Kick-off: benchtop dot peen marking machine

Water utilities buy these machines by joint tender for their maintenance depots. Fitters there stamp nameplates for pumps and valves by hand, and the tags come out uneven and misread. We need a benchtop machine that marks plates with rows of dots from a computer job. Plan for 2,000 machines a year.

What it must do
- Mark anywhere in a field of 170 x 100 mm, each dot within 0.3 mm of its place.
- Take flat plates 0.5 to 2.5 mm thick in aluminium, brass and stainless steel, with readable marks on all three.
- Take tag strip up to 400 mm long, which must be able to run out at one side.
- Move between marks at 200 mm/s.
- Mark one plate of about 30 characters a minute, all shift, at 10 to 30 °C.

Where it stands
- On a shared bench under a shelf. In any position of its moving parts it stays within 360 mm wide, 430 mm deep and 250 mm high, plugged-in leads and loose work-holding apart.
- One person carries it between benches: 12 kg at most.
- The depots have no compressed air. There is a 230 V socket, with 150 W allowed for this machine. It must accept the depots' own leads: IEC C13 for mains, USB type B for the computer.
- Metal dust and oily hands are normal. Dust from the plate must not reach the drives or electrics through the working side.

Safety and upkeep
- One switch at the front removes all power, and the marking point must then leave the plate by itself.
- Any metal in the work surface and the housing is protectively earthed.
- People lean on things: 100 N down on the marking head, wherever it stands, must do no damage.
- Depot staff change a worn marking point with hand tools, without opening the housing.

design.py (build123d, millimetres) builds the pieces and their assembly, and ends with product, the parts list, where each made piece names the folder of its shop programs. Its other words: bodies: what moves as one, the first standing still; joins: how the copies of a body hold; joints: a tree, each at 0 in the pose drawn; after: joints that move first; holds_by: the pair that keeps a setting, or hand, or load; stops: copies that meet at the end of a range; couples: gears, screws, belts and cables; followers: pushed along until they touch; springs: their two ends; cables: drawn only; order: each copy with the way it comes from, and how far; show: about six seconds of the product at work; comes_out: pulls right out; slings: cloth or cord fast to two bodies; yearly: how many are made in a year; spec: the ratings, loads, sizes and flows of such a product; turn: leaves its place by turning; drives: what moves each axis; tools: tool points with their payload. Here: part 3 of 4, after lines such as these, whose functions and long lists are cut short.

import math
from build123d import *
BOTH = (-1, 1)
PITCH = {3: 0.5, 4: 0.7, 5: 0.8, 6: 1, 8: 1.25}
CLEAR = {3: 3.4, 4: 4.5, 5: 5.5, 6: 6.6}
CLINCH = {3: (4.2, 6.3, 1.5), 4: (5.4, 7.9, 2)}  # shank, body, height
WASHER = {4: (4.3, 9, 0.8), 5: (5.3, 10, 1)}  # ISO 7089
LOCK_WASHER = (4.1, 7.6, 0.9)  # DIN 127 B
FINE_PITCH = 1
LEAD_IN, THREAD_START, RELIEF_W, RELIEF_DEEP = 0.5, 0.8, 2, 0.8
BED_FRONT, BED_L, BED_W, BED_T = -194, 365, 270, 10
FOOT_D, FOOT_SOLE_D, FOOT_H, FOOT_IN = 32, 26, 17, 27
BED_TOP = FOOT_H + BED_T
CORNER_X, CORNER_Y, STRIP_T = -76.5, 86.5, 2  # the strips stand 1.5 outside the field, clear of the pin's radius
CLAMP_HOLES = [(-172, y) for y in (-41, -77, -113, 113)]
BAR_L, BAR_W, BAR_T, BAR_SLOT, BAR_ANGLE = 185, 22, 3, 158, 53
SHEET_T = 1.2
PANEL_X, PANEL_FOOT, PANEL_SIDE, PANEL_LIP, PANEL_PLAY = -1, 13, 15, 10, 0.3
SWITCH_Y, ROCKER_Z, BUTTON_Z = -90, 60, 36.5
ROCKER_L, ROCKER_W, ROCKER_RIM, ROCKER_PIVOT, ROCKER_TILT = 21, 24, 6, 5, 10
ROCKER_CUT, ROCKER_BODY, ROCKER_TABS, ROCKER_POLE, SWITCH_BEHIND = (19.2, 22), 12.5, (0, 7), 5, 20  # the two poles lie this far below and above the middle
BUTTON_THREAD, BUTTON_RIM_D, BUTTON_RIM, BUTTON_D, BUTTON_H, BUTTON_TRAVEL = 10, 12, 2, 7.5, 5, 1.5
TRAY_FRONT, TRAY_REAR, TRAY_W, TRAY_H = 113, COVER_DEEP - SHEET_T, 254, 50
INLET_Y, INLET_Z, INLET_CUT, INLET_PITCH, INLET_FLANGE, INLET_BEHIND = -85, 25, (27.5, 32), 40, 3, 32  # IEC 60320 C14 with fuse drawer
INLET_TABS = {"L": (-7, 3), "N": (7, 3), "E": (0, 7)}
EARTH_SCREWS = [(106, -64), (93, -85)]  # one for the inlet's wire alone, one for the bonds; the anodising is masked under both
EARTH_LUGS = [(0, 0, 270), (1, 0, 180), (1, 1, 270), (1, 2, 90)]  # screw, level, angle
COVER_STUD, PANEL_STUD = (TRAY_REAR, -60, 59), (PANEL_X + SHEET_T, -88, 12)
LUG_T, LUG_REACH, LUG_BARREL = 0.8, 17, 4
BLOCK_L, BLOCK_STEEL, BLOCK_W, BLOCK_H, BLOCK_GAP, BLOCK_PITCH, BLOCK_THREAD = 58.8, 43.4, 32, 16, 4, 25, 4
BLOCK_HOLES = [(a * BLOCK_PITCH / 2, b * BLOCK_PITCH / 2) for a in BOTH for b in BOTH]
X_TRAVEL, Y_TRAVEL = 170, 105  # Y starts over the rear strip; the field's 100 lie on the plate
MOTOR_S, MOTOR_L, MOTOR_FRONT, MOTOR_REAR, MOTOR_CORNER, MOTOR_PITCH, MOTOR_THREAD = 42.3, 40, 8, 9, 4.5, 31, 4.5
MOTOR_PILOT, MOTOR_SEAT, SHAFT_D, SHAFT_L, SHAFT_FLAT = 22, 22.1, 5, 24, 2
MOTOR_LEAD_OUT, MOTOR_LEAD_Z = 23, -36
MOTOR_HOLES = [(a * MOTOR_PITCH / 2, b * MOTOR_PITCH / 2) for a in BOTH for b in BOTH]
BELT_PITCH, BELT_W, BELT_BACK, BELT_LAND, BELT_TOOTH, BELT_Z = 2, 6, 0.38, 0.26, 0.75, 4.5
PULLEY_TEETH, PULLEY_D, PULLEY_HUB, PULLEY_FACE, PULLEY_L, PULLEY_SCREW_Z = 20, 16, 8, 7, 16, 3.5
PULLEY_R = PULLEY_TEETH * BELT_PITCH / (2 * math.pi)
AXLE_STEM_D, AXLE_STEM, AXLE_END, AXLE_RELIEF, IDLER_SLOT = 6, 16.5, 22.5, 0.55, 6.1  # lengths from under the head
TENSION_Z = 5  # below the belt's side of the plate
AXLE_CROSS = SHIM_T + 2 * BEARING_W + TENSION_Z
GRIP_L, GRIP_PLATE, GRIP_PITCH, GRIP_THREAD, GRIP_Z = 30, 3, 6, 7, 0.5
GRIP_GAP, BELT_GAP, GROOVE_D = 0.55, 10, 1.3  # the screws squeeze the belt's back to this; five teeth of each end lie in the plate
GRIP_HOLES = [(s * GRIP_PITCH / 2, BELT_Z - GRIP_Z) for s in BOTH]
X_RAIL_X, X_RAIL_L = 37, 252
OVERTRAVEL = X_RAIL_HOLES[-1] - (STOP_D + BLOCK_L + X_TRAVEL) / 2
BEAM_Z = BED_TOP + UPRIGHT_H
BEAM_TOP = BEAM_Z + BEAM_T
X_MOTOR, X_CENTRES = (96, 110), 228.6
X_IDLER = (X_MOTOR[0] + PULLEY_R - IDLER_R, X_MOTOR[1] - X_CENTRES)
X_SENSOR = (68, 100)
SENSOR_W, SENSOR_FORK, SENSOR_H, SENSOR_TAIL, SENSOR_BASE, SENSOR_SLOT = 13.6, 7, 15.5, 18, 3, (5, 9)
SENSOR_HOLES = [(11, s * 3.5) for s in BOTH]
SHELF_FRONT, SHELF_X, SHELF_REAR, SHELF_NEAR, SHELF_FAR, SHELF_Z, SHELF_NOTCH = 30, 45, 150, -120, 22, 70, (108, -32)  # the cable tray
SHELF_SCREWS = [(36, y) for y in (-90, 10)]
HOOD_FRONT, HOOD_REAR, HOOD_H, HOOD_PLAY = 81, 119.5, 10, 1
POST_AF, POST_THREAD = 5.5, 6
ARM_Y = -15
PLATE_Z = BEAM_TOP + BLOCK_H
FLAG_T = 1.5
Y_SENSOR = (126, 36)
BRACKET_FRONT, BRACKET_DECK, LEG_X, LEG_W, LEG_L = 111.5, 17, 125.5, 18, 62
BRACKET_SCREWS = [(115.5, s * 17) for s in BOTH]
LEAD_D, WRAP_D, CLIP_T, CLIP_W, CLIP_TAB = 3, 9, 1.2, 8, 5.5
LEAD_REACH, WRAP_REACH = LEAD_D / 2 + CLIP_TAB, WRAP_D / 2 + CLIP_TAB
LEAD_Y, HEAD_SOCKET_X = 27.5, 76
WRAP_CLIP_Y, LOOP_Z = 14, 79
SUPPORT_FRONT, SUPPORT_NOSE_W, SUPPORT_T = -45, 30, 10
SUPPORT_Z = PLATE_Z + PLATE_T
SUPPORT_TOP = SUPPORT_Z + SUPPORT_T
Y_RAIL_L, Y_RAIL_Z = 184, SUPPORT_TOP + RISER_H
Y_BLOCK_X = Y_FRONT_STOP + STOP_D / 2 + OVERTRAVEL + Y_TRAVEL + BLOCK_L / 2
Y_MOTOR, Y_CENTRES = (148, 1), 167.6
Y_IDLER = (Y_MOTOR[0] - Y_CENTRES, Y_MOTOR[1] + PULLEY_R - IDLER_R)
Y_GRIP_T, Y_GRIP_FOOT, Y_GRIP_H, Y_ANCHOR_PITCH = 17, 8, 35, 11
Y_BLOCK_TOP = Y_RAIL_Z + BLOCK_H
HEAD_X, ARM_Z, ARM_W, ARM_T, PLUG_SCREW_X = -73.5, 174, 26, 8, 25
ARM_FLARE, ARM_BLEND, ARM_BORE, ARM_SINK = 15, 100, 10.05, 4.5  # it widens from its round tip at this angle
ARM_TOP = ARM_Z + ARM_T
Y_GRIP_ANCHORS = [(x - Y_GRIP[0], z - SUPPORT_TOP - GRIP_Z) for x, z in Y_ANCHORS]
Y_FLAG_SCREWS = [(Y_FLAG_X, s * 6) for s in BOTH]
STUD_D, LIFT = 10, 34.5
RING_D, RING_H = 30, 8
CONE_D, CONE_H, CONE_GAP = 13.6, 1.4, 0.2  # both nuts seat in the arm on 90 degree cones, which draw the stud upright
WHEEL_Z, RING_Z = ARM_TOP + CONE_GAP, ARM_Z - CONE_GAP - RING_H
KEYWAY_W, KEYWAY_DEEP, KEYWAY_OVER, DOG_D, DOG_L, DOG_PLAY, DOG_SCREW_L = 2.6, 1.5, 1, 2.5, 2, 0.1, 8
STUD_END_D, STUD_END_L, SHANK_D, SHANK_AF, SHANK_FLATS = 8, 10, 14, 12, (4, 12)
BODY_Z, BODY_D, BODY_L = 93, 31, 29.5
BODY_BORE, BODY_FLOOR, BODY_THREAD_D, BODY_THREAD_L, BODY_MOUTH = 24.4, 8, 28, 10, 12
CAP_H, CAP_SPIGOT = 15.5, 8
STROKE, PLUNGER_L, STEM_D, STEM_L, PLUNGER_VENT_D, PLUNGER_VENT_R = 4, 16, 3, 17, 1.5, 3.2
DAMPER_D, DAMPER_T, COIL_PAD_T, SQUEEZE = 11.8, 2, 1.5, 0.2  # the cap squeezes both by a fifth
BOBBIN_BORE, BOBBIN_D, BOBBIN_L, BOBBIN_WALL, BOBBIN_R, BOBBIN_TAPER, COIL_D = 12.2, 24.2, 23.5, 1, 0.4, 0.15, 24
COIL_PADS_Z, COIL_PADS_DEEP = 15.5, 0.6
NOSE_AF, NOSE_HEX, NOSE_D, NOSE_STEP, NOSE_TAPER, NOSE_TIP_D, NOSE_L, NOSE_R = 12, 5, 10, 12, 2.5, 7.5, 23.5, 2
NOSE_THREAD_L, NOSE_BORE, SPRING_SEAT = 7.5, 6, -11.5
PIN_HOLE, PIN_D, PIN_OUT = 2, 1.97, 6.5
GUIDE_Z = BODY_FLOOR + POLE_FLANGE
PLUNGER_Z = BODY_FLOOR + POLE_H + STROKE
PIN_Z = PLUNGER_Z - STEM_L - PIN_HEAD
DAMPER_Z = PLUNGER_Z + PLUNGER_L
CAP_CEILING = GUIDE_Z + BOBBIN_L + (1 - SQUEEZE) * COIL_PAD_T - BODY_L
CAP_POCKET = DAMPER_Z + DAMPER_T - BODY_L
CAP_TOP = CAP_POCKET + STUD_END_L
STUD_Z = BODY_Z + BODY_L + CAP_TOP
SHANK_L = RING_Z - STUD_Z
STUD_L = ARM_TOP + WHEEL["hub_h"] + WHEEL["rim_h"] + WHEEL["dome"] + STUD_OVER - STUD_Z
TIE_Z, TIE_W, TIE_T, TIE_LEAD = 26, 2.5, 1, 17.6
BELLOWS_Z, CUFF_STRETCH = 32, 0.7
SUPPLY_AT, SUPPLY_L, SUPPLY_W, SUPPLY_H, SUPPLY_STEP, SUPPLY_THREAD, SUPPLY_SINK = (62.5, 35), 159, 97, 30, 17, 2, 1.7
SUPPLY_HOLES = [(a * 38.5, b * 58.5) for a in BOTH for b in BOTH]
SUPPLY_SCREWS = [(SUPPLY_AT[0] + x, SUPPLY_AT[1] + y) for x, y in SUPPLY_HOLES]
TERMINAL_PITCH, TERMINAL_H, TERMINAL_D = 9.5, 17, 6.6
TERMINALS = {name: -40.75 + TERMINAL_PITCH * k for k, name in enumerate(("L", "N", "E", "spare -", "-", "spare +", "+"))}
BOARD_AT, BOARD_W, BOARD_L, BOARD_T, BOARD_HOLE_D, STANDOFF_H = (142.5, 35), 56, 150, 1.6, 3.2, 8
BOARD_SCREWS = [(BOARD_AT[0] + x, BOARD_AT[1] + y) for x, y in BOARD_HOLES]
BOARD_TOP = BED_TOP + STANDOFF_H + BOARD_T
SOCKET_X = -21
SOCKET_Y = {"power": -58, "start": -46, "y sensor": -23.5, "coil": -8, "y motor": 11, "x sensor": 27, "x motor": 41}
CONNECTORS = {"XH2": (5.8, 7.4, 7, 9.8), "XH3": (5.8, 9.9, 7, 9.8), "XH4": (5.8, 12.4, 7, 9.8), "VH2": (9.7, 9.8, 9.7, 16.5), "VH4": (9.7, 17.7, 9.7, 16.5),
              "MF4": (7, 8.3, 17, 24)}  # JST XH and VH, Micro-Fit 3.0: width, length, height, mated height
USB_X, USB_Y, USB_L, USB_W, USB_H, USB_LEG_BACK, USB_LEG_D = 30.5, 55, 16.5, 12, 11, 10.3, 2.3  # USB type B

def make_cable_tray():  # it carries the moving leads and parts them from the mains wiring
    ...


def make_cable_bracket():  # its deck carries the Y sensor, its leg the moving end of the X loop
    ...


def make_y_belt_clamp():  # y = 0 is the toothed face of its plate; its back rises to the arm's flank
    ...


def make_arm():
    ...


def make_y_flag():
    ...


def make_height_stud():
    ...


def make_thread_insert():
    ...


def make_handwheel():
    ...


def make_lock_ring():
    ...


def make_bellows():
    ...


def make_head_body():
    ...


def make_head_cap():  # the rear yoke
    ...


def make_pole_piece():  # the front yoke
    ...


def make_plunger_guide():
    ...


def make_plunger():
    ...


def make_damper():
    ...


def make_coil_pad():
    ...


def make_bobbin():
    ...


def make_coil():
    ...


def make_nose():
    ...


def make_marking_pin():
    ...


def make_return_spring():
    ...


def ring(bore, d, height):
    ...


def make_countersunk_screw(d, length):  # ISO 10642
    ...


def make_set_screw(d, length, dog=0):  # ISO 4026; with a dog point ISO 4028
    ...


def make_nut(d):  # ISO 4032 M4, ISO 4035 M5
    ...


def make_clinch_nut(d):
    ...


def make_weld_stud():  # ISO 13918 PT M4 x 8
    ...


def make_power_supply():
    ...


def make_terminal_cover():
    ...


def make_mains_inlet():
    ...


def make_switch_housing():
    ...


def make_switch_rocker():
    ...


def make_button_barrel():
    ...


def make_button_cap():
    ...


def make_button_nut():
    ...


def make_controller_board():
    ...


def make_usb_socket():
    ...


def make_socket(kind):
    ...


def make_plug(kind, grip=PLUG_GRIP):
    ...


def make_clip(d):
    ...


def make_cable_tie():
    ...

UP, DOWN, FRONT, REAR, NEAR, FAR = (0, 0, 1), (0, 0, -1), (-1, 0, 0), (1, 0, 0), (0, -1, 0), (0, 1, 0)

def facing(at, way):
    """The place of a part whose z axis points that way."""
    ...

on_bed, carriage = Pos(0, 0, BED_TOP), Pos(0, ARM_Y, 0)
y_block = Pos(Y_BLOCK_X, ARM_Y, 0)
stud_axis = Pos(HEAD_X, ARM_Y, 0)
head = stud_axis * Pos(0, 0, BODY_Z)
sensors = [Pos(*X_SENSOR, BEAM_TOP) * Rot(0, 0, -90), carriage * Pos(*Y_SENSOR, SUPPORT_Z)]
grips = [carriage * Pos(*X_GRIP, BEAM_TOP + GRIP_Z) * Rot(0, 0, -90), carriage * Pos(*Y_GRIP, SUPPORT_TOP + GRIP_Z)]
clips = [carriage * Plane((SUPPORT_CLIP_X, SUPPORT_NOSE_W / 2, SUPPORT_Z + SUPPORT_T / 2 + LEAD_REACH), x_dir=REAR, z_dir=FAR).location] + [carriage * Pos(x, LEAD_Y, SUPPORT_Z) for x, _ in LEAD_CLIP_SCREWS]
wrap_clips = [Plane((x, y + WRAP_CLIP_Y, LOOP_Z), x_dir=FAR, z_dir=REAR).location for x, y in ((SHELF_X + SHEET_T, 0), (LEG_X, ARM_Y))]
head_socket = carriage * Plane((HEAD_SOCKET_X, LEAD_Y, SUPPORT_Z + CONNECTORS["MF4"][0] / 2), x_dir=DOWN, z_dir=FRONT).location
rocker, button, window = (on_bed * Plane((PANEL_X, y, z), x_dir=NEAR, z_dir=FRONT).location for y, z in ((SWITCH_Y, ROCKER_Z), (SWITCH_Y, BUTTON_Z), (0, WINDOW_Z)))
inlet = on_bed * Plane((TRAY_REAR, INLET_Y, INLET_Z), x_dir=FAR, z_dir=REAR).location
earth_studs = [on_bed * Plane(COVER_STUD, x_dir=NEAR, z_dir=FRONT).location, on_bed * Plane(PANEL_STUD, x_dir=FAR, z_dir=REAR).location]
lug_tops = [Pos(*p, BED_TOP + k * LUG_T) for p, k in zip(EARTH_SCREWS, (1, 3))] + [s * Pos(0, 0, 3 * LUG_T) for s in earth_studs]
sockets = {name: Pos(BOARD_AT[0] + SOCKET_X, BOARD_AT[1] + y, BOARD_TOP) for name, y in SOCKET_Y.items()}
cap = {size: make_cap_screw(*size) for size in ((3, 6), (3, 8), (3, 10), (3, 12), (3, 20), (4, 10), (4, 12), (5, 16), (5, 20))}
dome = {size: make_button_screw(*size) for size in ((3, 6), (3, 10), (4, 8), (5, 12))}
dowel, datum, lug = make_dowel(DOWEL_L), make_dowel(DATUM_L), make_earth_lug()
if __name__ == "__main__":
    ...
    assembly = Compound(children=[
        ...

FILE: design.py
        grips[1] * make_y_belt_clamp(),  # Y belt clamp-1
        *[grips[1] * facing((x, GRIP_GAP + Y_GRIP_T, z), FAR) * cap[3, 20] for x, z in GRIP_HOLES],  # Y clamp screw
        carriage * facing((SUPPORT_FRONT, Y_IDLER[1], SUPPORT_TOP - TENSION_Z), FRONT) * make_countersunk_screw(3, 30),  # Y tension screw-1
        stud_axis * Pos(0, 0, ARM_Z) * make_arm(),  # Arm-1
        *[y_block * Pos(*p, ARM_TOP - ARM_SINK) * cap[3, 10] for p in BLOCK_HOLES],  # Arm screw
        *[grips[1] * facing((x, GRIP_GAP + Y_GRIP_T, z), FAR) * cap[3, 10] for x, z in Y_GRIP_ANCHORS],  # Arm screw
        carriage * Pos(0, 0, ARM_TOP) * make_y_flag(),  # Y flag-1
        *[carriage * Pos(*p, ARM_TOP + FLAG_T) * cap[3, 6] for p in Y_FLAG_SCREWS],  # Flag screw
        stud_axis * Pos(PLUG_SCREW_X, 0, ARM_TOP - 1) * make_set_screw(6, 8),  # Blanking screw-1

        stud_axis * facing((0, KEYWAY_DEEP - STUD_D / 2 - DOG_PLAY - DOG_SCREW_L, ARM_Z + ARM_T / 2), NEAR) * make_set_screw(4, DOG_SCREW_L, DOG_L),  # Key screw-1
        stud_axis * Pos(0, 0, WHEEL_Z) * make_handwheel(),  # Handwheel-1
        stud_axis * Pos(0, 0, RING_Z) * make_lock_ring(),  # Lock ring-1
        *[stud_axis * Pos(0, 0, z) * Rot(turn, 0, 0) * make_thread_insert() for z, turn in ((WHEEL_Z, 0), (RING_Z + RING_H, 180))],  # Thread insert
        stud_axis * Pos(0, 0, STUD_Z) * make_height_stud(),  # Height stud-1
        head * Pos(0, 0, BELLOWS_Z) * make_bellows(),  # Bellows-1
        head * make_head_body(),  # Head body-1

        head * Pos(0, 0, BODY_L) * make_head_cap(),  # Head cap-1
        head * Pos(0, 0, BODY_FLOOR) * make_pole_piece(),  # Pole piece-1
        head * Pos(0, 0, GUIDE_Z) * make_plunger_guide(),  # Plunger guide-1
        head * Pos(0, 0, GUIDE_Z) * make_bobbin(),  # Bobbin-1
        head * Pos(0, 0, GUIDE_Z + BOBBIN_WALL) * make_coil(),  # Coil-1
        head * Pos(0, 0, BODY_L + CAP_CEILING - COIL_PAD_T) * make_coil_pad(),  # Coil pad-1
        head * Pos(0, 0, DAMPER_Z) * make_damper(),  # Damper-1
        head * Pos(0, 0, PLUNGER_Z) * make_plunger(),  # Plunger-1
        head * Rot(0, 0, 15) * make_nose(),  # Nose-1
        head * Pos(0, 0, SPRING_SEAT) * make_return_spring(),  # Return spring-1
        head * Pos(0, 0, PIN_Z) * make_marking_pin(),  # Marking pin-1
        head * Pos(0, 0, TIE_Z) * make_cable_tie(),  # Cable tie-1

        Pos(*SUPPLY_AT, BED_TOP) * make_power_supply(),  # Power supply-1
        Pos(*SUPPLY_AT, BED_TOP) * make_terminal_cover(),  # Terminal cover-1
        *[facing((*p, FOOT_H + SUPPLY_SINK), DOWN) * dome[3, 10] for p in SUPPLY_SCREWS],  # Supply screw
        inlet * make_mains_inlet(),  # Mains inlet-1
        *[inlet * Pos(s * INLET_PITCH / 2, 0, INLET_FLANGE) * make_countersunk_screw(3, 8) for s in BOTH],  # Inlet screw
        *[inlet * facing((s * INLET_PITCH / 2, 0, -SHEET_T), DOWN) * make_clinch_nut(3) for s in BOTH],  # Inlet nut
        rocker * make_switch_housing(),  # Switch housing-1
        rocker * Pos(0, 0, ROCKER_PIVOT) * Rot(0, -ROCKER_TILT, 0) * make_switch_rocker(),  # Switch rocker-1
        button * make_button_barrel(),  # Button barrel-1
        button * make_button_cap(),  # Button cap-1
        button * facing((0, 0, -SHEET_T), DOWN) * make_button_nut(),  # Button nut-1
        *[Pos(*EARTH_SCREWS[n], BED_TOP + k * LUG_T) * Rot(0, 0, a) * lug for n, k, a in EARTH_LUGS],  # Earth lug
        *[s * ring(*LOCK_WASHER) for s in lug_tops],  # Earth lock washer
        *[s * Pos(0, 0, LOCK_WASHER[2]) * cap[4, 10] for s in lug_tops[:2]],  # Earth screw
        *[s * make_weld_stud() for s in earth_studs],  # Earth stud
        *[s * Pos(0, 0, LUG_T) * ring(*WASHER[4]) for s in earth_studs],  # Earth washer
        *[s * Pos(0, 0, 2 * LUG_T) * lug for s in earth_studs],  # Earth lug
        *[s * Pos(0, 0, LOCK_WASHER[2]) * make_nut(4) for s in lug_tops[2:]],  # Earth nut
        *[Pos(*p, BED_TOP) * ring(3, CLINCH[3][0], STANDOFF_H) for p in BOARD_SCREWS],  # Standoff
        Pos(*BOARD_AT, BOARD_TOP - BOARD_T) * make_controller_board(),  # Controller board-1
        *[Pos(*p, BOARD_TOP) * cap[3, 6] for p in BOARD_SCREWS],  # Board screw
        Pos(BOARD_AT[0] + USB_X, BOARD_AT[1] + USB_Y, BOARD_TOP) * make_usb_socket(),  # USB socket-1
        sockets["power"] * make_socket("VH2"),  # Power socket-1
        sockets["power"] * make_plug("VH2"),  # Power plug-1
        sockets["coil"] * make_socket("VH4"),  # Coil socket-1
        sockets["coil"] * make_plug("VH4"),  # Coil plug-1
        *[sockets[n] * make_socket("XH4") for n in ("x motor", "y motor")],  # Phase socket
        *[sockets[n] * make_plug("XH4") for n in ("x motor", "y motor")],  # Phase plug
        *[sockets[n] * make_socket("XH3") for n in ("x sensor", "y sensor")],  # Home socket
        *[sockets[n] * make_plug("XH3") for n in ("x sensor", "y sensor")],  # Home plug
        sockets["start"] * make_socket("XH2"),  # Start socket-1
        sockets["start"] * make_plug("XH2"),  # Start plug-1
        head_socket * make_socket("MF4"),  # Head socket-1
        head_socket * make_plug("MF4"),  # Head plug-1

        Pos() * make_cable_tray(),  # Cable tray-1
        *[facing((*p, BEAM_Z - SHEET_T), DOWN) * cap[3, 8] for p in SHELF_SCREWS],  # Tray screw
        carriage * Pos(0, 0, SUPPORT_Z) * make_cable_bracket(),  # Cable bracket-1
        *[carriage * facing((*p, SUPPORT_Z - FLAG_T), DOWN) * cap[3, 8] for p in BRACKET_SCREWS],  # Bracket screw
        *[c * facing((0, WRAP_REACH, -t), DOWN) * make_clinch_nut(3) for c, t in zip(wrap_clips, (SHEET_T, FLAG_T))],  # Clip nut
        *[sensors[1] * facing((*p, -FLAG_T), DOWN) * make_clinch_nut(3) for p in SENSOR_HOLES],  # Sensor nut
        *[c * make_clip(WRAP_D) for c in wrap_clips],  # Loop clip
        *[c * Pos(0, WRAP_REACH, 2 * CLIP_T) * cap[3, 6] for c in wrap_clips],  # Loop screw
        *[c * make_clip(LEAD_D) for c in clips],  # Lead clip
        *[c * Pos(0, LEAD_REACH, 2 * CLIP_T) * cap[3, 8] for c in clips],  # Clip screw
    ])


# ---------------------------------------------------------------- product

def made(name, material, finish, **more):
    return {name: {"folder": name.lower().replace(" ", "_"), "material": material, "finish": finish, **more}}


def bought(name, what, material, finish, grams, **more):
    return {name: {"bought": what, "material": material, "finish": finish, "grams": grams, **more}}


def standard(what, finish, *names):
    return {name: {"bought": what, "finish": finish} for name in names}


def thread(d, start, end, male=False, pitch=None):
    return {"male": male, "d": d, "pitch": pitch or PITCH[d], "from": start, "to": end}


def pillar(name, height, grams):
    return bought(name, f"brass pillar M3 x {height}, male-female", "brass", "brass", grams,
                  threads=[thread(3, (0, 0, 0), (0, 0, -POST_THREAD), True), thread(3, (0, 0, height), (0, 0, height - POST_THREAD))])


def some(name, first, last):
    return [f"{name}-{k}" for k in range(first, last + 1)]


def put(copies, way=None, travel=40, **more):
    step = {"put": [copies] if isinstance(copies, str) else copies, **more}
    return step | {"from": way, "travel": travel} if way else step


def run(body, d, *corners):
    """A cable's way through the corners, each rounded to a little over three diameters. On moving bodies y is counted from the arm's middle."""
    points = [Vector(p) + (0, 0 if body == "frame" else ARM_Y, 0) for p in corners]
    ways = [(b - a).normalized() for a, b in zip(points, points[1:])]
    through = [(points[0], ways[0])]
    for corner, a, b in zip(points[1:], ways, ways[1:]):
        half = math.radians(a.get_angle(b)) / 2
        back, inward = 3.2 * d * math.tan(half), 3.2 * d * (1 / math.cos(half) - 1)
        through += [(corner - a * back, a), (corner + (b - a).normalized() * inward, (a + b).normalized()), (corner + b * back, b)]
    return [[body, list(p), list(way)] for p, way in through + [(points[-1], ways[-1])]]


def cable(d, cores, colour, *runs):
    return {"d": d, "cores": cores, "finish": f"{colour} plastic", "through": [point for part in runs for point in part]}


def wire(colour, *corners):
    return cable(WIRE_D, 1, colour, run("frame", WIRE_D, *corners))


def plug_in(name, kind, z, pin=0):
    """Down from the height z into a plug on the controller."""
    x, y = BOARD_AT[0] + SOCKET_X, BOARD_AT[1] + SOCKET_Y[name] + pin
    return (x, y, z), (x, y, BOARD_TOP + CONNECTORS[kind][3])


def terminal(name, y):
    """From y straight to a screw terminal of the supply."""
    x, z = SUPPLY_AT[0] + TERMINALS[name], BED_TOP + TERMINAL_H + 1.5
    return (x, y, z), (x, SUPPLY_AT[1] + (SUPPLY_STEP - SUPPLY_L - TERMINAL_D) / 2, z)


def inlet_tab(name, x):
    y, z = INLET_Y + INLET_TABS[name][0], BED_TOP + INLET_Z + INLET_TABS[name][1]
    return (TRAY_REAR - INLET_BEHIND, y, z), (x, y, z)


def switch_tab(offset, z, x):
    return (PANEL_X + SWITCH_BEHIND, SWITCH_Y - offset, BED_TOP + z), (x, SWITCH_Y - offset, BED_TOP + z)


def lug_end(k, way, beyond):
    screw, level, _ = EARTH_LUGS[k]
    end = Vector(*EARTH_SCREWS[screw], BED_TOP + level * LUG_T + LUG_BARREL / 2) + Vector(way) * LUG_REACH
    return end, end + Vector(way) * beyond


def stud_lug(at, out, way):
    root = Vector(at) + (0, 0, BED_TOP) + Vector(out) * (2 * LUG_T + LUG_BARREL / 2)
    return root + Vector(way) * (LUG_REACH + 12), root + Vector(way) * LUG_REACH


def x_loop(inward=0, up=0):
    """The way through the X loop, from the carriage's clip round the bight to the tray's clip, beside the middle of the spiral wrap."""
    r, z, clip = LOOP_R - inward, LOOP_Z + up, (WRAP_END, WRAP_CLIP_Y - CLIP_W / 2)
    return ([["carriage", [LOOP_X + r, ARM_Y + y, z], NEAR] for y in clip] + [["frame", [LOOP_X, LOOP_Y - r, z], FRONT]]
            + [["frame", [LOOP_X - r, y, z], FAR] for y in (LOOP_Y, WRAP_END)])


def looped(d, cores, colour, inward, up, before, turn_in, turn_out, after):
    """A lead from the carriage to the controller: its corners before and after the X loop, and the y at which it turns into the wrap and out of it."""
    r, z = LOOP_R - inward, LOOP_Z + up
    return cable(d, cores, colour, run("carriage", d, *before, *[(LOOP_X + r, y, z) for y in (turn_in, WRAP_END)]), x_loop(inward, up)[1:-1],
                 run("frame", d, *[(LOOP_X - r, y, z) for y in (WRAP_END, turn_out)], *after))


def motor_steps(k):
    return {"group": f"motor {k}", "steps": [
        put([f"Motor {part}-{k}" for part in ("front cap", "stator", "rear cap", "rotor")]), put(f"Pulley-{k}", UP),
        put(f"Pulley screw-{2 * k - 1}", FRONT if k == 1 else REAR), put(f"Pulley screw-{2 * k}", NEAR if k == 1 else FAR)]}


def idler_steps(k):
    return {"group": f"idler {k}", "steps": [
        put(f"Idler wheel-{k}"), *[put([f"Bearing inner ring-{n}", f"Bearing outer ring-{n}"], DOWN) for n in (2 * k, 2 * k - 1)],
        put(f"Idler axle-{k}", UP), put(f"Idler shim-{k}", DOWN)]}


def drive_steps(k, side, end):
    """Motor, idler and belt of one axis. The belt is clamped slack and drawn to 30 N by the tension screw; then the idler's nut is tightened."""
    axis = "XY"[k - 1]
    return [motor_steps(k), put(f"@motor {k}", DOWN), put(some("Motor screw", 4 * k - 3, 4 * k), UP), idler_steps(k), put(f"@idler {k}", UP),
            put(f"{axis} belt-1", in_place="threaded"), put(f"Clamp plate-{k}", UP), put(f"{axis} belt clamp-1", side), put(some(f"{axis} clamp screw", 1, 2), side),
            put(f"{axis} tension screw-1", end), put(f"Idler washer-{k}", DOWN), put(f"Idler nut-{k}", DOWN)]


def moulded(grip, insert):
    name = grip.lower().rpartition("-")[0]
    return [{"group": name, "steps": [put(insert), put(grip, UP)]}, put(f"@{name}", UP, 70)]


def dot(x, y, seconds=0.15):
    return [{"move": {"x": x, "y": y}, "seconds": seconds}, {"move": {"strike": SHOW_GAP}, "seconds": 0.06}, {"move": {"strike": 0}, "seconds": 0.06}]


ALUMINIUM, SHEET_STEEL, TURNING_STEEL, BEIGE = "aluminium 6061-T6", "steel DC01", "free-cutting steel 11SMnPb30", "#b3af9d paint"
SUPPLY = "switching power supply, 110 to 230 V to 24 V, 150 W, 6.5 A"
STEPPER = "stepper motor 42HS40, NEMA 17, 1.8 deg, 1.7 A, 0.42 N m, D shaft 5"
X_GUIDE, Y_GUIDE = (f"profile rail and carriage miniature 15, long, {length} long, 6.37 kN" for length in (X_RAIL_L, Y_RAIL_L))
BLOCK_THREADS = [thread(3, (x, y, BLOCK_H), (x, y, BLOCK_H - BLOCK_THREAD)) for x, y in BLOCK_HOLES]
BEARING, ROCKER, BUTTON = "ball bearing MR128ZZ 8 x 12 x 3.5", "rocker switch 21 x 24, raised bezel, 2-pole, 6 A, 250 V", "panel push button 10 mm, momentary, raised, 1 A"
CURTAINS = "pair of flat pleated way covers 72 x 12, 10 to 190 long, PU coated fabric"
PLUGS = [("Power", 1), ("Coil", 1), ("Phase", 1), ("Phase", 2), ("Home", 1), ("Home", 2), ("Start", 1)]
WIRE_D, MOTOR_CABLE_D = 2, 4
MAINS_RISE_X = SHELF_X - 7  # live and neutral rise to the rocker clear of the cable tray
POLE_Z = {"L": ROCKER_Z - ROCKER_POLE, "N": ROCKER_Z + ROCKER_POLE}
LOOP_R = (LEG_X - SHELF_X - SHEET_T) / 2  # the loop bends on 3.8 diameters or more over the whole X travel
LOOP_X = LEG_X + CLIP_T + WRAP_D / 2 - LOOP_R
LOOP_Y, WRAP_END, OVER_PLUGS = -41, 20, 63  # the loop has slack for the whole X travel; the fixed leads pass under it
LEAD_Z = SUPPORT_Z + CLIP_T + LEAD_D / 2
LEAD_CLIP = (SUPPORT_NOSE_W / 2 + CLIP_T + LEAD_D / 2, SUPPORT_Z + SUPPORT_T / 2 + LEAD_REACH)
X_RANGE = [s * (X_TRAVEL / 2 + OVERTRAVEL) - ARM_Y for s in BOTH]
Y_RANGE = [-OVERTRAVEL, Y_TRAVEL + OVERTRAVEL]
BAR_WAY = (math.cos(math.radians(BAR_ANGLE)), math.sin(math.radians(BAR_ANGLE)), 0)
BAR_RANGE = [-(BAR_SLOT + CLEAR[6] - 6) / 2, (CORNER_X - CLAMP_HOLES[0][0] - 1 - (BAR_W / 2 - 1) * BAR_WAY[1]) / BAR_WAY[0] - BAR_L / 2 + 1]
TIP = (HEAD_X, ARM_Y, BODY_Z - NOSE_L - PIN_OUT)
LIFT_TURNS = 360 * LIFT / FINE_PITCH
SHOW_DROP, SHOW_GAP = 33, 2.5

product = {
    "name": "Benchtop dot peen marking machine",
    "yearly": 2000,
    "pieces": {
        **made("Bed", "aluminium 6063-T6", "aluminium"),
        **made("Rear strip", SHEET_STEEL, "zinc steel"),
        **made("Side strip", SHEET_STEEL, "zinc steel"),
        **made("Clamp bar", "spring steel", "blackened steel"),
        **made("Clamp knob", "bakelite", "black plastic"),
        **made("Front panel", SHEET_STEEL, BEIGE),
        **made("Rear panel", SHEET_STEEL, "zinc steel"),
        **made("Cover wrap", SHEET_STEEL, BEIGE),
        **made("Cover side", SHEET_STEEL, BEIGE),
        **made("Window guard", "rubber EPDM", "black rubber"),
        **made("Curtain track", SHEET_STEEL, BEIGE),
        **made("Window mask", SHEET_STEEL, "blackened steel"),
        **made("Upright", ALUMINIUM, "aluminium"),
        **made("Cross beam", ALUMINIUM, "aluminium"),
        **made("Carriage plate", ALUMINIUM, "aluminium"),
        **made("X belt clamp", ALUMINIUM, "aluminium"),
        **made("Belt guard", SHEET_STEEL, "zinc steel"),
        **made("X flag", SHEET_STEEL, "blackened steel"),
        **made("Idler wheel", ALUMINIUM, "black anodised aluminium"),
        **made("Idler axle", TURNING_STEEL, "blackened steel",
               threads=[thread(5, (0, 0, -AXLE_STEM - RELIEF_W), (0, 0, -AXLE_END), True), thread(3, *[(s * AXLE_STEM_D / 2, 0, -AXLE_CROSS) for s in BOTH])]),
        **made("Y support", ALUMINIUM, "aluminium"),
        **made("End block", ALUMINIUM, "aluminium"),
        **made("Rail rib", ALUMINIUM, "aluminium"),
        **made("Cable bracket", SHEET_STEEL, "zinc steel"),
        **made("Cable tray", SHEET_STEEL, "zinc steel"),
        **made("Stop bush", TURNING_STEEL, "blackened steel"),
        **made("Y belt clamp", ALUMINIUM, "aluminium"),
        **made("Arm", ALUMINIUM, "aluminium"),
        **made("Y flag", SHEET_STEEL, "blackened steel"),
        **made("Handwheel", "bakelite", "black plastic"),
        **made("Lock ring", "bakelite", "black plastic"),
        **made("Thread insert", "brass C360", "brass", threads=[thread(STUD_D, (0, 0, -CONE_H), (0, 0, RING_H), pitch=FINE_PITCH)]),
        **made("Height stud", TURNING_STEEL, "blackened steel", threads=[thread(STUD_D, (0, 0, SHANK_L + RELIEF_W), (0, 0, STUD_L), True, FINE_PITCH), thread(STUD_END_D, (0, 0, -RELIEF_W), (0, 0, -STUD_END_L), True)]),
        **made("Bellows", "rubber NBR", "black rubber"),
        **made("Head body", TURNING_STEEL, "chrome", threads=[thread(BODY_THREAD_D, (0, 0, BODY_L), (0, 0, BODY_L - BODY_THREAD_L), pitch=FINE_PITCH), thread(NOSE_D, (0, 0, 0), (0, 0, BODY_FLOOR), pitch=FINE_PITCH)]),
        **made("Head cap", TURNING_STEEL, "chrome", threads=[thread(BODY_THREAD_D, (0, 0, -RELIEF_W), (0, 0, -CAP_SPIGOT), True, FINE_PITCH), thread(STUD_END_D, (0, 0, CAP_TOP), (0, 0, CAP_POCKET))]),
        **made("Pole piece", TURNING_STEEL, "blackened steel"),
        **made("Plunger guide", "phosphor bronze", "bronze"),
        **made("Bobbin", "PA6-GF30", "black plastic"),
        **made("Coil pad", "rubber FKM", "black rubber"),
        **made("Damper", "rubber FKM", "black rubber"),
        **made("Plunger", "case-hardening steel 16MnCr5", "ground steel"),
        **made("Nose", "brass C360", "brass", threads=[thread(NOSE_D, (0, 0, RELIEF_W), (0, 0, NOSE_THREAD_L), True, FINE_PITCH)]),
        **made("Return spring", "spring steel", "steel"),
        **made("Controller board", "FR4", "green plastic"),

        **bought("Foot", "rubber foot 32 x 17, screw hole M5, moulded-in washer", "rubber", "black rubber", 13),
        **bought("X rail", X_GUIDE, "bearing steel", "ground steel", 260),
        **bought("X block", X_GUIDE, "bearing steel", "ground steel", 92, threads=BLOCK_THREADS),
        **bought("Y rail", Y_GUIDE, "bearing steel", "ground steel", 190),
        **bought("Y block", Y_GUIDE, "bearing steel", "ground steel", 92, threads=BLOCK_THREADS),
        **bought("Motor front cap", STEPPER, "die-cast aluminium", "aluminium", 27, threads=[thread(3, (x, y, 0), (x, y, -MOTOR_THREAD)) for x, y in MOTOR_HOLES]),
        **bought("Motor stator", STEPPER, "laminated steel", "black paint", 165),
        **bought("Motor rear cap", STEPPER, "die-cast aluminium", "aluminium", 28),
        **bought("Motor rotor", STEPPER, "steel", "ground steel", 60),
        **bought("Pulley", "timing pulley GT2, 20 teeth, 6 mm belt, bore 5", "aluminium 6061", "aluminium", 6,
                 threads=[thread(3, (a * SHAFT_D / 2, b * SHAFT_D / 2, PULLEY_SCREW_Z), (a * PULLEY_D / 2, b * PULLEY_D / 2, PULLEY_SCREW_Z)) for a, b in ((1, 0), (0, 1))]),
        **bought("X belt", "timing belt round-tooth 2 mm, 6 wide, open, 494 long", "rubber", "black rubber", 3.7, flexible=True),
        **bought("Y belt", "timing belt round-tooth 2 mm, 6 wide, open, 372 long", "rubber", "black rubber", 2.7, flexible=True),
        **bought("Clamp plate", "toothed clamp plate for 2 mm pitch, 30 x 6 x 3, tapped M3", "steel", "blackened steel", 3,
                 threads=[thread(3, (x, 0, z), (x, -GRIP_PLATE, z)) for x, z in GRIP_HOLES]),
        **bought("Near curtain", CURTAINS, "fabric", "black fabric", 7, flexible=True),
        **bought("Far curtain", CURTAINS, "fabric", "black fabric", 7, flexible=True),
        **bought("Arm wiper", "rubber angle profile 15 x 5.5 x 1.5, EPDM, cut 40 long", "rubber", "black rubber", 1.4),
        **bought("Bearing inner ring", BEARING, "bearing steel", "ground steel", 0.5),
        **bought("Bearing outer ring", BEARING, "bearing steel", "ground steel", 0.5),
        **bought("Idler shim", "shim washer 8 x 10 x 1, steel", "steel", "steel", 0.2),
        **bought("Home sensor", "slotted photo sensor, 5 mm slot, NPN, 5 V 15 mA", "pbt", "black plastic", 3),
        **bought("Coil", "solenoid coil 24 V pulsed, 4.2 ohm, 510 turns of 0.4 enamelled copper wire, class F, with thermal fuse 130 C (breaks 5 A DC) and 10k NTC thermistor", "copper", "copper", 35),
        **bought("Marking pin", "carbide marking pin 2 x 37.5, headed, 60 degree point, 92 HRA", "tungsten carbide", "dark grey steel", 2.6),
        **bought("Knob washer", "large or penny washer ISO7093 M6, 18 x 1.6, zinc steel", "steel", "zinc steel", 2.8),
        **bought("Power supply", SUPPLY, "aluminium", "aluminium", 480, threads=[thread(3, (x, y, 0), (x, y, SUPPLY_THREAD)) for x, y in SUPPLY_HOLES]),
        **bought("Terminal cover", SUPPLY, "pc", "clear", 2),
        **bought("Mains inlet", "IEC appliance inlet C14, 10 A, with fuse, screwed, 4.8 mm tabs", "pa6", "black plastic", 18),
        **bought("Switch housing", ROCKER, "pa66", "black plastic", 7),
        **bought("Switch rocker", ROCKER, "pc", "#8e1620 plastic", 2),
        **bought("Button barrel", BUTTON, "nickel brass", "nickel", 4, threads=[thread(BUTTON_THREAD, (0, 0, 0), (0, 0, -10), True, 0.75)]),
        **bought("Button cap", BUTTON, "pc", "#12905a plastic", 0.5),
        **bought("Button nut", "panel nut M10 x 0.75", "nickel brass", "nickel", 1, threads=[thread(BUTTON_THREAD, (0, 0, 0), (0, 0, 2), pitch=0.75)]),
        **bought("Earth lug", "crimp ring terminal RNB 1.25-4", "tinned copper", "tin", 0.8),
        **bought("Earth stud", "weld stud M4 x 8, ISO 13918 PT, steel 4.8, copper plated", "mild steel", "copper", 0.9, threads=[thread(4, (0, 0, LUG_T), (0, 0, 8), True)]),
        **bought("USB socket", "USB type B board socket, right angle", "tinned brass", "nickel", 3.5),
        **bought("Power socket", "JST VH shrouded header, 2 way, 10 A", "pa66", "white plastic", 0.8),
        **bought("Power plug", "JST VH plug, 2 way, 10 A", "pa66", "white plastic", 0.9),
        **bought("Coil socket", "JST VH shrouded header, 4 way, 10 A", "pa66", "white plastic", 1.5),
        **bought("Coil plug", "JST VH plug, 4 way, 10 A", "pa66", "white plastic", 1.7),
        **bought("Head socket", "Micro-Fit 3.0 in-line socket, 4 way, 5 A, latching", "pa66", "black plastic", 1),
        **bought("Head plug", "Micro-Fit 3.0 in-line plug, 4 way, 5 A, latching", "pa66", "black plastic", 0.9),
        **bought("Phase socket", "JST XH header, 4 way, 3 A", "pa66", "white plastic", 0.4),
        **bought("Phase plug", "JST XH plug, 4 way, 3 A", "pa66", "white plastic", 0.4),
        **bought("Home socket", "JST XH header, 3 way, 3 A", "pa66", "white plastic", 0.3),
        **bought("Home plug", "JST XH plug, 3 way, 3 A", "pa66", "white plastic", 0.3),
        **bought("Start socket", "JST XH header, 2 way, 3 A", "pa66", "white plastic", 0.2),
        **bought("Start plug", "JST XH plug, 2 way, 3 A", "pa66", "white plastic", 0.2),
        **bought("Cable tie", "cable tie 2.5 x 160, nylon, 80 N", "pa66", "black plastic", 0.4, flexible=True),
        **bought("Loop clip", "nylon P-clip 9 mm, 8 wide, M3, black", "pa66", "black plastic", 0.7),
        **bought("Lead clip", "nylon P-clip 3 mm, 8 wide, M3, black", "pa66", "black plastic", 0.3),
        **pillar("Guard post", HOOD_H, 2.2),

        **standard("ISO4762 M3x6", "blackened steel", "Carriage screw", "Flag screw", "Board screw", "Mask screw", "Loop screw"),
        **standard("ISO4762 M3x8", "blackened steel", "Anchor screw", "Sensor screw", "Clip screw", "Tray screw", "Bracket screw", "Rear stop screw"),
        **standard("ISO4762 M3x10", "blackened steel", "Motor screw", "Arm screw"),
        **standard("ISO4762 M3x12", "blackened steel", "X rail screw", "X clamp screw"),
        **standard("ISO4762 M3x20", "blackened steel", "Y rail screw", "Y clamp screw", "Stop screw"),
        **standard("ISO4762 M4x10", "zinc steel", "Earth screw"),
        **standard("ISO4762 M4x12", "zinc steel", "Support screw", "End block screw"),
        **standard("ISO4762 M5x16", "blackened steel", "Upright screw"),
        **standard("ISO4762 M5x20", "blackened steel", "Beam screw"),
        **standard("ISO7380 M3x6", "stainless steel", "Guard screw"),
        **standard("ISO7380 M3x10", "stainless steel", "Supply screw"),
        **standard("ISO7380 M4x8", "stainless steel", "Strip screw", "Panel screw", "Cover screw"),
        **standard("ISO7380 M5x12", "stainless steel", "Foot screw"),
        **standard("ISO10642 M3x8", "blackened steel", "Inlet screw"),
        **standard("ISO10642 M3x16", "zinc steel", "X tension screw"),
        **standard("ISO10642 M3x30", "zinc steel", "Y tension screw"),
        **standard("ISO4035 M5", "zinc steel", "Idler nut"),
        **standard("ISO4017 M6x20", "zinc steel", "Knob bolt"),
        **standard("ISO4026 M3x5", "blackened steel", "Pulley screw"),
        **standard("ISO4026 M6x8", "zinc steel", "Blanking screw"),
        **bought("Key screw", "dog point set screw ISO 4028 M4 x 8", "steel 45H", "blackened steel", 0.5, threads=[thread(4, (0, 0, 0), (0, 0, DOG_L - DOG_SCREW_L), True)]),
        **standard("ISO7089 M5", "zinc steel", "Idler washer"),
        **standard("ISO7089 M4", "zinc steel", "Earth washer"),
        **bought("Earth lock washer", "spring lock washer M4, DIN 127 B, 4.1 x 7.6 x 0.9", "zinc steel", "zinc steel", 0.2),
        **standard("ISO4032 M4", "zinc steel", "Earth nut"),
        **standard("ISO2338 4x12", "ground steel", "Dowel"),
        **standard("ISO2338 4x20", "ground steel", "Datum pin"),
        **standard("CLINCH M3", "zinc steel", "Inlet nut", "Clip nut", "Sensor nut"),
        **standard("CLINCH M4", "zinc steel", "Cover nut"),
        **standard("STANDOFF M3x8", "zinc steel", "Standoff"),
    },
    "bodies": {
        "frame": ["Bed-1"],
        "carriage": ["X block-1", "Carriage plate-1", *some("Carriage screw", 1, 4), "X belt clamp-1", "Clamp plate-1", *some("X clamp screw", 1, 2), *some("Anchor screw", 1, 2),
                     "X flag-1", *some("Flag screw", 1, 2), "Window mask-1", *some("Mask screw", 1, 2), "Arm wiper-1", "Near curtain-1", "Far curtain-1",
                     "Y support-1", *some("Datum pin", 1, 4), *some("Support screw", 1, 4), "End block-1", "End block screw-1", "Rail rib-1", "Y rail-1", *some("Y rail screw", 1, 4),
                     "Stop bush-3", "Stop screw-3", "Rear stop screw-1", "Y belt-1", "Y tension screw-1",
                     "Motor front cap-2", "Motor stator-2", "Motor rear cap-2", *some("Motor screw", 5, 8), "Idler shim-2", *some("Bearing inner ring", 3, 4), "Idler axle-2", "Idler washer-2", "Idler nut-2",
                     "Cable bracket-1", *some("Bracket screw", 1, 2), "Home sensor-2", *some("Sensor screw", 3, 4), *some("Sensor nut", 1, 2), "Clip nut-2", "Loop clip-2", "Loop screw-2",
                     *some("Lead clip", 1, 3), *some("Clip screw", 1, 3), "Head socket-1", "Head plug-1"],
        "arm": ["Y block-1", "Y belt clamp-1", "Clamp plate-2", *some("Y clamp screw", 1, 2), "Arm-1", *some("Arm screw", 1, 6), "Y flag-1", *some("Flag screw", 3, 4), "Blanking screw-1", "Key screw-1"],
        "head": ["Height stud-1", "Bellows-1", "Head body-1", "Head cap-1", "Pole piece-1", "Plunger guide-1", "Bobbin-1", "Coil-1", "Coil pad-1", "Damper-1", "Nose-1", "Return spring-1", "Cable tie-1"],
        "plunger": ["Plunger-1"],
        "pin": ["Marking pin-1"],
        "handwheel": ["Handwheel-1", "Thread insert-1"],
        "lock ring": ["Lock ring-1", "Thread insert-2"],
        "x rotor": ["Motor rotor-1", "Pulley-1", *some("Pulley screw", 1, 2)],
        "y rotor": ["Motor rotor-2", "Pulley-2", *some("Pulley screw", 3, 4)],
        "x idler": ["Idler wheel-1", *some("Bearing outer ring", 1, 2)],
        "y idler": ["Idler wheel-2", *some("Bearing outer ring", 3, 4)],
        "clamp bar": ["Clamp bar-1"],
        "clamp knob": ["Clamp knob-1", "Knob bolt-1", "Knob washer-1"],  # the washer lies loose on the bar
        "rocker": ["Switch rocker-1"],
        "button": ["Button cap-1"],
    },
    "joins": [
        *[[side, "Cover wrap-1", "weld"] for side in some("Cover side", 1, 2)],  # TIG corner seams, ground flush
        ["Earth stud-1", "Cover wrap-1", "weld"], ["Earth stud-2", "Front panel-1", "weld"],  # capacitor discharge
        *[[nut, "Front panel-1", "press"] for nut in some("Cover nut", 1, 4)],
        *[[nut, "Rear panel-1", "press"] for nut in some("Cover nut", 5, 6) + some("Inlet nut", 1, 2) + some("Standoff", 1, 6)],
        ["Clip nut-1", "Cable tray-1", "press"], *[[nut, "Cable bracket-1", "press"] for nut in ["Clip nut-2", *some("Sensor nut", 1, 2)]],
        *[[track, "Front panel-1", "weld"] for track in some("Curtain track", 1, 2)],  # TIG tacks
        ["Window guard-1", "Front panel-1", "glue"], ["Arm wiper-1", "Window mask-1", "glue"],
        *[[cloth, end, "glue"] for cloth in ("Near curtain-1", "Far curtain-1") for end in ("Front panel-1", "Window mask-1")],  # self-adhesive end tabs
        # Medium thread locker goes on every thread of the head, the arm, the carriage and the pulleys; these two screws seat on nothing and hold by it alone
        *[[screw, "Arm-1", "glue"] for screw in ("Key screw-1", "Blanking screw-1")],
        ["Switch housing-1", "Front panel-1", "snap"],
        *[[f"Dowel-{k + 1}", f"Upright-{k % 2 + 1}", "press"] for k in range(4)],
        *[[pin, plate, "press"] for plate, pins in (("Cross beam-1", some("Dowel", 5, 6)), ("Carriage plate-1", some("Datum pin", 1, 2)), ("Y support-1", some("Datum pin", 3, 4))) for pin in pins],
        *[[f"Bearing outer ring-{k + 1}", f"Idler wheel-{k // 2 + 1}", "press"] for k in range(4)],
        ["Clamp knob-1", "Knob bolt-1", "overmould"],
        ["Handwheel-1", "Thread insert-1", "overmould"],
        ["Lock ring-1", "Thread insert-2", "overmould"],
        *[["Bellows-1", seat, "press"] for seat in ("Head cap-1", "Height stud-1")],  # its cuffs are stretched on
        ["Cable tie-1", "Head body-1", "tie"],
        ["Coil-1", "Bobbin-1", "linked"],  # wound on
        ["Coil-1", "Head body-1", "glue"],  # potted in heat-conducting epoxy, which sets before the cap is screwed on; heat-sink paste fills the gap to the cap
        ["USB socket-1", "Controller board-1", "solder"],
        *[[f"{name} socket-{k}", "Controller board-1", "solder"] for name, k in PLUGS],
        *[[f"{name} plug-{k}", f"{name} socket-{k}", "press"] for name, k in PLUGS + [("Head", 1)]],  # held by their contacts and a ramp or latch
    ],

    "joints": [
        {"name": "x", "type": "slide", "on": "frame", "moves": "carriage", "at": (X_RAIL_X, ARM_Y, PLATE_Z), "axis": FAR, "range": X_RANGE},
        {"name": "y", "type": "slide", "on": "carriage", "moves": "arm", "at": (Y_BLOCK_X, ARM_Y, Y_BLOCK_TOP), "axis": FRONT, "range": Y_RANGE},
        {"name": "height", "type": "slide", "on": "arm", "moves": "head", "at": (HEAD_X, ARM_Y, ARM_Z), "axis": UP, "range": [-LIFT, 0]},
        # The last half millimetre of the lift needs the pin off the rear strip; six turns beyond it the handwheel leaves the stud
        {"name": "handwheel", "type": "screw", "on": "head", "moves": "handwheel", "at": (HEAD_X, ARM_Y, ARM_TOP), "axis": UP, "pitch": FINE_PITCH, "range": [0, 360 * (STUD_Z + STUD_L - WHEEL_Z + CONE_H) / FINE_PITCH], "after": {"y": 15}, "comes_out": True},
        {"name": "lock ring", "type": "screw", "on": "head", "moves": "lock ring", "at": (HEAD_X, ARM_Y, ARM_Z), "axis": UP, "pitch": FINE_PITCH, "range": [0, LIFT_TURNS], "after": {"y": 15, "handwheel": LIFT_TURNS}},
        {"name": "strike", "type": "slide", "on": "head", "moves": "plunger", "at": (HEAD_X, ARM_Y, BODY_Z + PLUNGER_Z), "axis": DOWN, "range": [0, STROKE]},
        {"name": "pin", "type": "slide", "on": "head", "moves": "pin", "at": TIP, "axis": DOWN, "range": [0, STROKE]},
        {"name": "x motor", "type": "hinge", "on": "frame", "moves": "x rotor", "at": (*X_MOTOR, BEAM_Z), "axis": UP},
        {"name": "y motor", "type": "hinge", "on": "carriage", "moves": "y rotor", "at": (Y_MOTOR[0], Y_MOTOR[1] + ARM_Y, SUPPORT_Z), "axis": UP},
        {"name": "x idler", "type": "hinge", "on": "frame", "moves": "x idler", "at": (*X_IDLER, BEAM_TOP + BELT_Z), "axis": UP},
        {"name": "y idler", "type": "hinge", "on": "carriage", "moves": "y idler", "at": (Y_IDLER[0], Y_IDLER[1] + ARM_Y, SUPPORT_TOP + BELT_Z), "axis": UP},
        {"name": "clamp knob", "type": "screw", "on": "frame", "moves": "clamp knob", "at": (*CLAMP_HOLES[0], BED_TOP), "axis": UP, "pitch": PITCH[6], "range": [0, 360 * BED_T / PITCH[6]], "comes_out": True},
        {"name": "clamp bar", "type": "turn-slide", "on": "frame", "moves": "clamp bar", "at": (*CLAMP_HOLES[0], BED_TOP), "axis": BAR_WAY, "about": UP, "range": {"slide": BAR_RANGE, "turn": [-180, 180]},
         "after": {"clamp knob": 180}, "holds_by": ["Knob washer-1", "Clamp bar-1"]},
        {"name": "power", "type": "hinge", "on": "frame", "moves": "rocker", "at": (PANEL_X - ROCKER_PIVOT, SWITCH_Y, BED_TOP + ROCKER_Z), "axis": UP, "range": [0, 2 * ROCKER_TILT], "holds_by": ["Switch housing-1", "Switch rocker-1"]},
        {"name": "start", "type": "slide", "on": "frame", "moves": "button", "at": (PANEL_X, SWITCH_Y, BED_TOP + BUTTON_Z), "axis": REAR, "range": [0, BUTTON_TRAVEL]},
    ],
    "stops": [
        {"joint": "x", "at": X_RANGE[0], "between": ["X block-1", "Stop bush-1"]},
        {"joint": "x", "at": X_RANGE[1], "between": ["X block-1", "Stop bush-2"]},
        {"joint": "y", "at": Y_RANGE[0], "between": ["Y belt clamp-1", "Rear stop screw-1"]},
        {"joint": "y", "at": Y_RANGE[1], "between": ["Y block-1", "Stop bush-3"]},
        {"joint": "height", "at": -LIFT, "between": ["Height stud-1", "Key screw-1"]},
        {"joint": "height", "at": 0, "between": ["Thread insert-2", "Arm-1"]},  # the ring sits on the stud's shoulder, so the handwheel can't load the key
        {"joint": "strike", "at": 0, "between": ["Plunger-1", "Damper-1"]},
        {"joint": "strike", "at": STROKE, "between": ["Plunger-1", "Pole piece-1"]},
    ],
    "couples": [
        {"follows": "x motor", "drive": "x", "ratio": math.degrees(1 / PULLEY_R), "between": ["Clamp plate-1", "Pulley-1"], "belt": "X belt-1"},
        {"follows": "y motor", "drive": "y", "ratio": math.degrees(1 / PULLEY_R), "between": ["Clamp plate-2", "Pulley-2"], "belt": "Y belt-1"},
        {"follows": "x idler", "drive": "x motor", "between": ["Idler wheel-1", "Pulley-1"], "belt": "X belt-1"},
        {"follows": "y idler", "drive": "y motor", "between": ["Idler wheel-2", "Pulley-2"], "belt": "Y belt-1"},
    ],
    "followers": [{"joint": "height", "between": ["Thread insert-1", "Arm-1"], "toward": -1}, {"joint": "pin", "between": ["Marking pin-1", "Plunger-1"], "toward": -1}],
    "slings": [[cloth, "frame", "carriage"] for cloth in ("Near curtain-1", "Far curtain-1")],
    "springs": [{"copy": "Return spring-1", "from": ["head", (HEAD_X, ARM_Y, BODY_Z + SPRING_SEAT)], "to": ["pin", (HEAD_X, ARM_Y, BODY_Z + PIN_Z)]}],
    "drives": [
        {"joint": "x", "by": ["Motor stator-1", "Motor rotor-1"], "rated": 26, "peak": 54, "speed": 200},  # rated: the belt's working pull; peak: 0.37 N m at 1.5 A on the pulley, less friction
        {"joint": "y", "by": ["Motor stator-2", "Motor rotor-2"], "rated": 26, "peak": 54, "speed": 200},
        {"joint": "strike", "by": ["Coil-1", "Plunger-1"], "rated": 9.5, "peak": 22, "speed": 2000},  # 2000 ampere turns across gaps of 4 and 2 mm; in pulses only
    ],
    "tools": [{"on": "Marking pin-1", "at": TIP, "payload_kg": 0}],  # the work lies on the bed
    # Mains, 110 to 230 V, 2 A: inlet with a T3.15 A fuse, rocker (the stop: it breaks live and neutral, and so cuts every drive), supply; all tabs take insulated receptacles.
    # Earth: from the inlet to a screw of its own in the bed; from a second screw to the supply, the cover and the front panel.
    # 24 V, 6.5 A, from the supply to J1 of the controller: X motor (1.5 A, driver A1, J7), Y motor (1.5 A, driver A2, J5), coil (pulses of up to 4.9 A, up to 2.3 A r.m.s., 5 A fuse F2, Q1, J4).
    # A pulse of 4.1 ms throws the pin 2.5 mm with 17 mJ; 90 of them a second leave up to 23 W in the coil. The controller waits while the coil's thermistor (J4) reads over 60 C.
    # F2 guards against a shorted coil or lead. If Q1 fails shut, F2 holds and the thermal fuse in the winding opens.
    # 5 V, 0.1 A, from U3 on the controller: logic, X home sensor (J6), Y home sensor (J3), start button (J2). The computer plugs into J8.
    "cables": [
        wire("brown", *inlet_tab("L", MAINS_RISE_X), *reversed(switch_tab(ROCKER_TABS[1], POLE_Z["L"], MAINS_RISE_X))),
        wire("brown", *switch_tab(ROCKER_TABS[0], POLE_Z["L"], 32), (32, -72, BED_TOP + POLE_Z["L"]), *terminal("L", -72)),
        wire("blue", *inlet_tab("N", MAINS_RISE_X), *reversed(switch_tab(ROCKER_TABS[1], POLE_Z["N"], MAINS_RISE_X))),
        wire("blue", *switch_tab(ROCKER_TABS[0], POLE_Z["N"], 32), (32, -62, BED_TOP + POLE_Z["N"]), *terminal("N", -62)),
        wire("green", *inlet_tab("E", 128), (124, -98, BED_TOP + 9), *reversed(lug_end(0, NEAR, 17))),
        wire("green", *lug_end(1, FRONT, 35), (41, -73, BED_TOP + 3), *terminal("E", -60)),
        wire("green", *lug_end(2, NEAR, 9), *[(x, -111, BED_TOP + z) for x, z in ((22, 3), (22, 18), (158, 18), (158, COVER_STUD[2]))], *stud_lug(COVER_STUD, FRONT, NEAR)),  # long enough to take the cover off
        wire("green", *lug_end(3, FAR, 9), (30, -59, BED_TOP + 4), *stud_lug(PANEL_STUD, REAR, FAR)),
        wire("red", *reversed(terminal("+", -54)), (84, -54, 66), *plug_in("power", "VH2", 66, -2)),
        wire("black", *reversed(terminal("-", -54)), (65, -54, 66), *plug_in("power", "VH2", 66, 2)),
        cable(LEAD_D, 2, "black", run("frame", LEAD_D, *switch_tab(0, BUTTON_Z, 45), (45, BOARD_AT[1] + SOCKET_Y["start"], BED_TOP + BUTTON_Z), *plug_in("start", "XH2", BED_TOP + BUTTON_Z))),  # start button, 2 cores
        cable(MOTOR_CABLE_D, 4, "black", run("frame", MOTOR_CABLE_D, *[(X_MOTOR[0], y, BEAM_Z + MOTOR_LEAD_Z) for y in (X_MOTOR[1] - MOTOR_LEAD_OUT, BOARD_AT[1] + SOCKET_Y["x motor"] - 5)], *plug_in("x motor", "XH4", BEAM_Z + MOTOR_LEAD_Z - 6))),  # X motor, 4 cores
        cable(LEAD_D, 3, "black", run("frame", LEAD_D, (X_SENSOR[0], X_SENSOR[1] - SENSOR_TAIL, BEAM_TOP + 1.6), *[(X_SENSOR[0], BOARD_AT[1] + SOCKET_Y["x sensor"], z) for z in (BEAM_TOP + 1.6, OVER_PLUGS)], *plug_in("x sensor", "XH3", OVER_PLUGS))),  # X sensor, 3 cores
        looped(MOTOR_CABLE_D, 4, "black", -1.6, 0, [(Y_MOTOR[0], y, SUPPORT_Z + MOTOR_LEAD_Z) for y in (Y_MOTOR[1] + MOTOR_LEAD_OUT, 40)],  # Y motor, 4 cores
               40, BOARD_AT[1] + SOCKET_Y["y motor"], plug_in("y motor", "XH4", OVER_PLUGS)),
        looped(LEAD_D, 3, "black", 1.5, -1.6, [*[(x, Y_SENSOR[1], SUPPORT_Z + 1.6) for x in (Y_SENSOR[0] + SENSOR_TAIL, 158)], (158, Y_SENSOR[1], 75)],  # Y sensor, 3 cores
               38, 34, [(84, 34, OVER_PLUGS), *plug_in("y sensor", "XH3", OVER_PLUGS)]),
        looped(LEAD_D, 4, "#6f7876", 1.5, 1.6, [(HEAD_SOCKET_X, LEAD_Y, LEAD_Z), (106, LEAD_Y, LEAD_Z), (118, 26, LEAD_Z), (158, 26, LEAD_Z), (158, 26, 86)],  # coil and thermistor, 4 cores
               36, 34, plug_in("coil", "VH4", OVER_PLUGS)),
        cable(WRAP_D, 11, "black", x_loop()),  # spiral wrap round these three highly flexible leads, gripped by a P-clip at each end
        cable(LEAD_D, 4, "#6f7876",  # the head's own lead; its bow on the far side is long enough for the Y travel and the lift
              run("head", LEAD_D, (HEAD_X, (COIL_D - COIL_PADS_DEEP) / 2, BODY_Z + COIL_PADS_Z), (HEAD_X, 16.8, BODY_Z + 20.5), (HEAD_X, 20.5, BODY_Z + 40), (HEAD_X, 45, BODY_Z + 42)),
              run("arm", LEAD_D, (HEAD_X, 60, 134), (HEAD_X, 100, 130), (-52, 100, 139)),
              run("carriage", LEAD_D, (-32, 70, 144), (-32, *LEAD_CLIP), (-9, *LEAD_CLIP), (12, LEAD_Y, LEAD_Z), (HEAD_SOCKET_X - CONNECTORS["MF4"][3], LEAD_Y, LEAD_Z))),
    ],
    "order": [
        put("Bed-1"), put(some("Foot", 1, 4), DOWN), put(some("Foot screw", 1, 4), DOWN),
        put(["Power supply-1", "Terminal cover-1"], UP), put(some("Supply screw", 1, 4), DOWN),
        *[step for k in (1, 2) for step in ({"group": f"upright {k}", "steps": [put(f"Upright-{k}"), put(f"Dowel-{k}", DOWN), put(f"Dowel-{k + 2}", UP)]}, put(f"@upright {k}", UP))],
        put(some("Upright screw", 1, 4), DOWN),
        *[put(lug, UP) for lug in some("Earth lug", 1, 4)], put(some("Earth lock washer", 1, 2), UP), put(some("Earth screw", 1, 2), UP),
        {"group": "rear panel", "steps": [
            put("Rear panel-1"), put(some("Standoff", 1, 6), DOWN), put(some("Cover nut", 5, 6) + some("Inlet nut", 1, 2), FRONT),
            {"group": "controller", "steps": [put("Controller board-1"), put(["USB socket-1"] + [f"{name} socket-{k}" for name, k in PLUGS], UP)]},
            put("@controller", path=[(-6, 0, 0), (0, 0, 60)]), put(some("Board screw", 1, 6), UP, 60),
            put("Mains inlet-1", REAR), put(some("Inlet screw", 1, 2), REAR)]},
        put("@rear panel", UP, 100), put(some("Panel screw", 3, 6), UP, 100),
        {"group": "X unit", "steps": [
            put("Cross beam-1"), put(some("Dowel", 5, 6), UP), *drive_steps(1, REAR, NEAR),
            put(some("Guard post", 1, 3), UP), put("Belt guard-1", UP), put(some("Guard screw", 1, 3), UP),
            put(["X rail-1", "X block-1"], UP), put(["X rail screw-1"] + some("X rail screw", 4, 5), UP), put(some("X rail screw", 2, 3), UP, aside={"X block-1": (0, 60, 0)}),
            put(some("Stop bush", 1, 2), UP), put(some("Stop screw", 1, 2), UP),
            put("Home sensor-1", UP), put(some("Sensor screw", 1, 2), UP),
            {"group": "X carriage", "steps": [
                put("Carriage plate-1"), put(some("Datum pin", 1, 2), UP), put("X flag-1", DOWN), put(some("Flag screw", 1, 2), DOWN),
                put("Window mask-1", FRONT), put(some("Mask screw", 1, 2), DOWN), put("Arm wiper-1", FRONT)]},
            put("@X carriage", UP), put(some("Carriage screw", 1, 4) + some("Anchor screw", 1, 2), UP),
            {"group": "tray", "steps": [put("Cable tray-1"), put("Clip nut-1", FRONT)]}, put("@tray", DOWN), put(some("Tray screw", 1, 2), DOWN)]},
        put("@X unit", UP, 60), put(some("Beam screw", 1, 4), UP),
        {"group": "front panel", "steps": [
            put("Front panel-1"), put("Earth stud-2", REAR), put(some("Cover nut", 1, 2), FAR), put(some("Cover nut", 3, 4), NEAR), put(some("Curtain track", 1, 2), REAR), put("Window guard-1", FRONT),
            put(["Switch housing-1", "Switch rocker-1"], FRONT), put(["Button barrel-1", "Button cap-1"], FRONT), put("Button nut-1", REAR),
            put("Earth washer-2", REAR), put("Earth lug-6", REAR), put("Earth lock washer-4", REAR), put("Earth nut-2", REAR)]},
        put("@front panel", path=[(-30, 0, 0), (0, 0, 150)]), put(some("Panel screw", 1, 2), path=[(0, 0, 12), (-30, 0, 0)]),
        put(["Near curtain-1", "Far curtain-1"], in_place="threaded"),
        {"group": "Y unit", "steps": [
            put("Y support-1"), put(some("Datum pin", 3, 4), UP), *drive_steps(2, FAR, FRONT), put(["End block-1", "Rail rib-1", "Rear stop screw-1"], UP), put("End block screw-1", DOWN),
            put(["Y rail-1", "Y block-1"], UP), put(some("Y rail screw", 1, 2) + ["Stop bush-3"], UP), put("Stop screw-3", UP), put(some("Y rail screw", 3, 4), UP, aside={"Y block-1": (-70, 0, 0)}),
            {"group": "bracket", "steps": [put("Cable bracket-1"), put("Clip nut-2", FRONT), put(some("Sensor nut", 1, 2), DOWN), put("Home sensor-2", UP), put(some("Sensor screw", 3, 4), UP)]},
            put("@bracket", DOWN, 60), put(some("Bracket screw", 1, 2), DOWN, 70)]},
        put("@Y unit", path=[(0, 0, 10), (230, 0, 0)]), put(some("Support screw", 1, 4), UP, 60, aside={"Y block-1": (-48, 0, 0)}),
        # The three leads are laid in their wrap and plugged in before the clips close on them, from the open back
        put([f"{name} plug-{k}" for name, k in PLUGS], UP, 15),
        put("Loop clip-1", path=[(20, 0, 0), (120, 0, 8)]), put("Loop screw-1", REAR, 140), put("Loop clip-2", path=[(10, 25, 0), (45, 0, 10)]), put("Loop screw-2", REAR, 60),
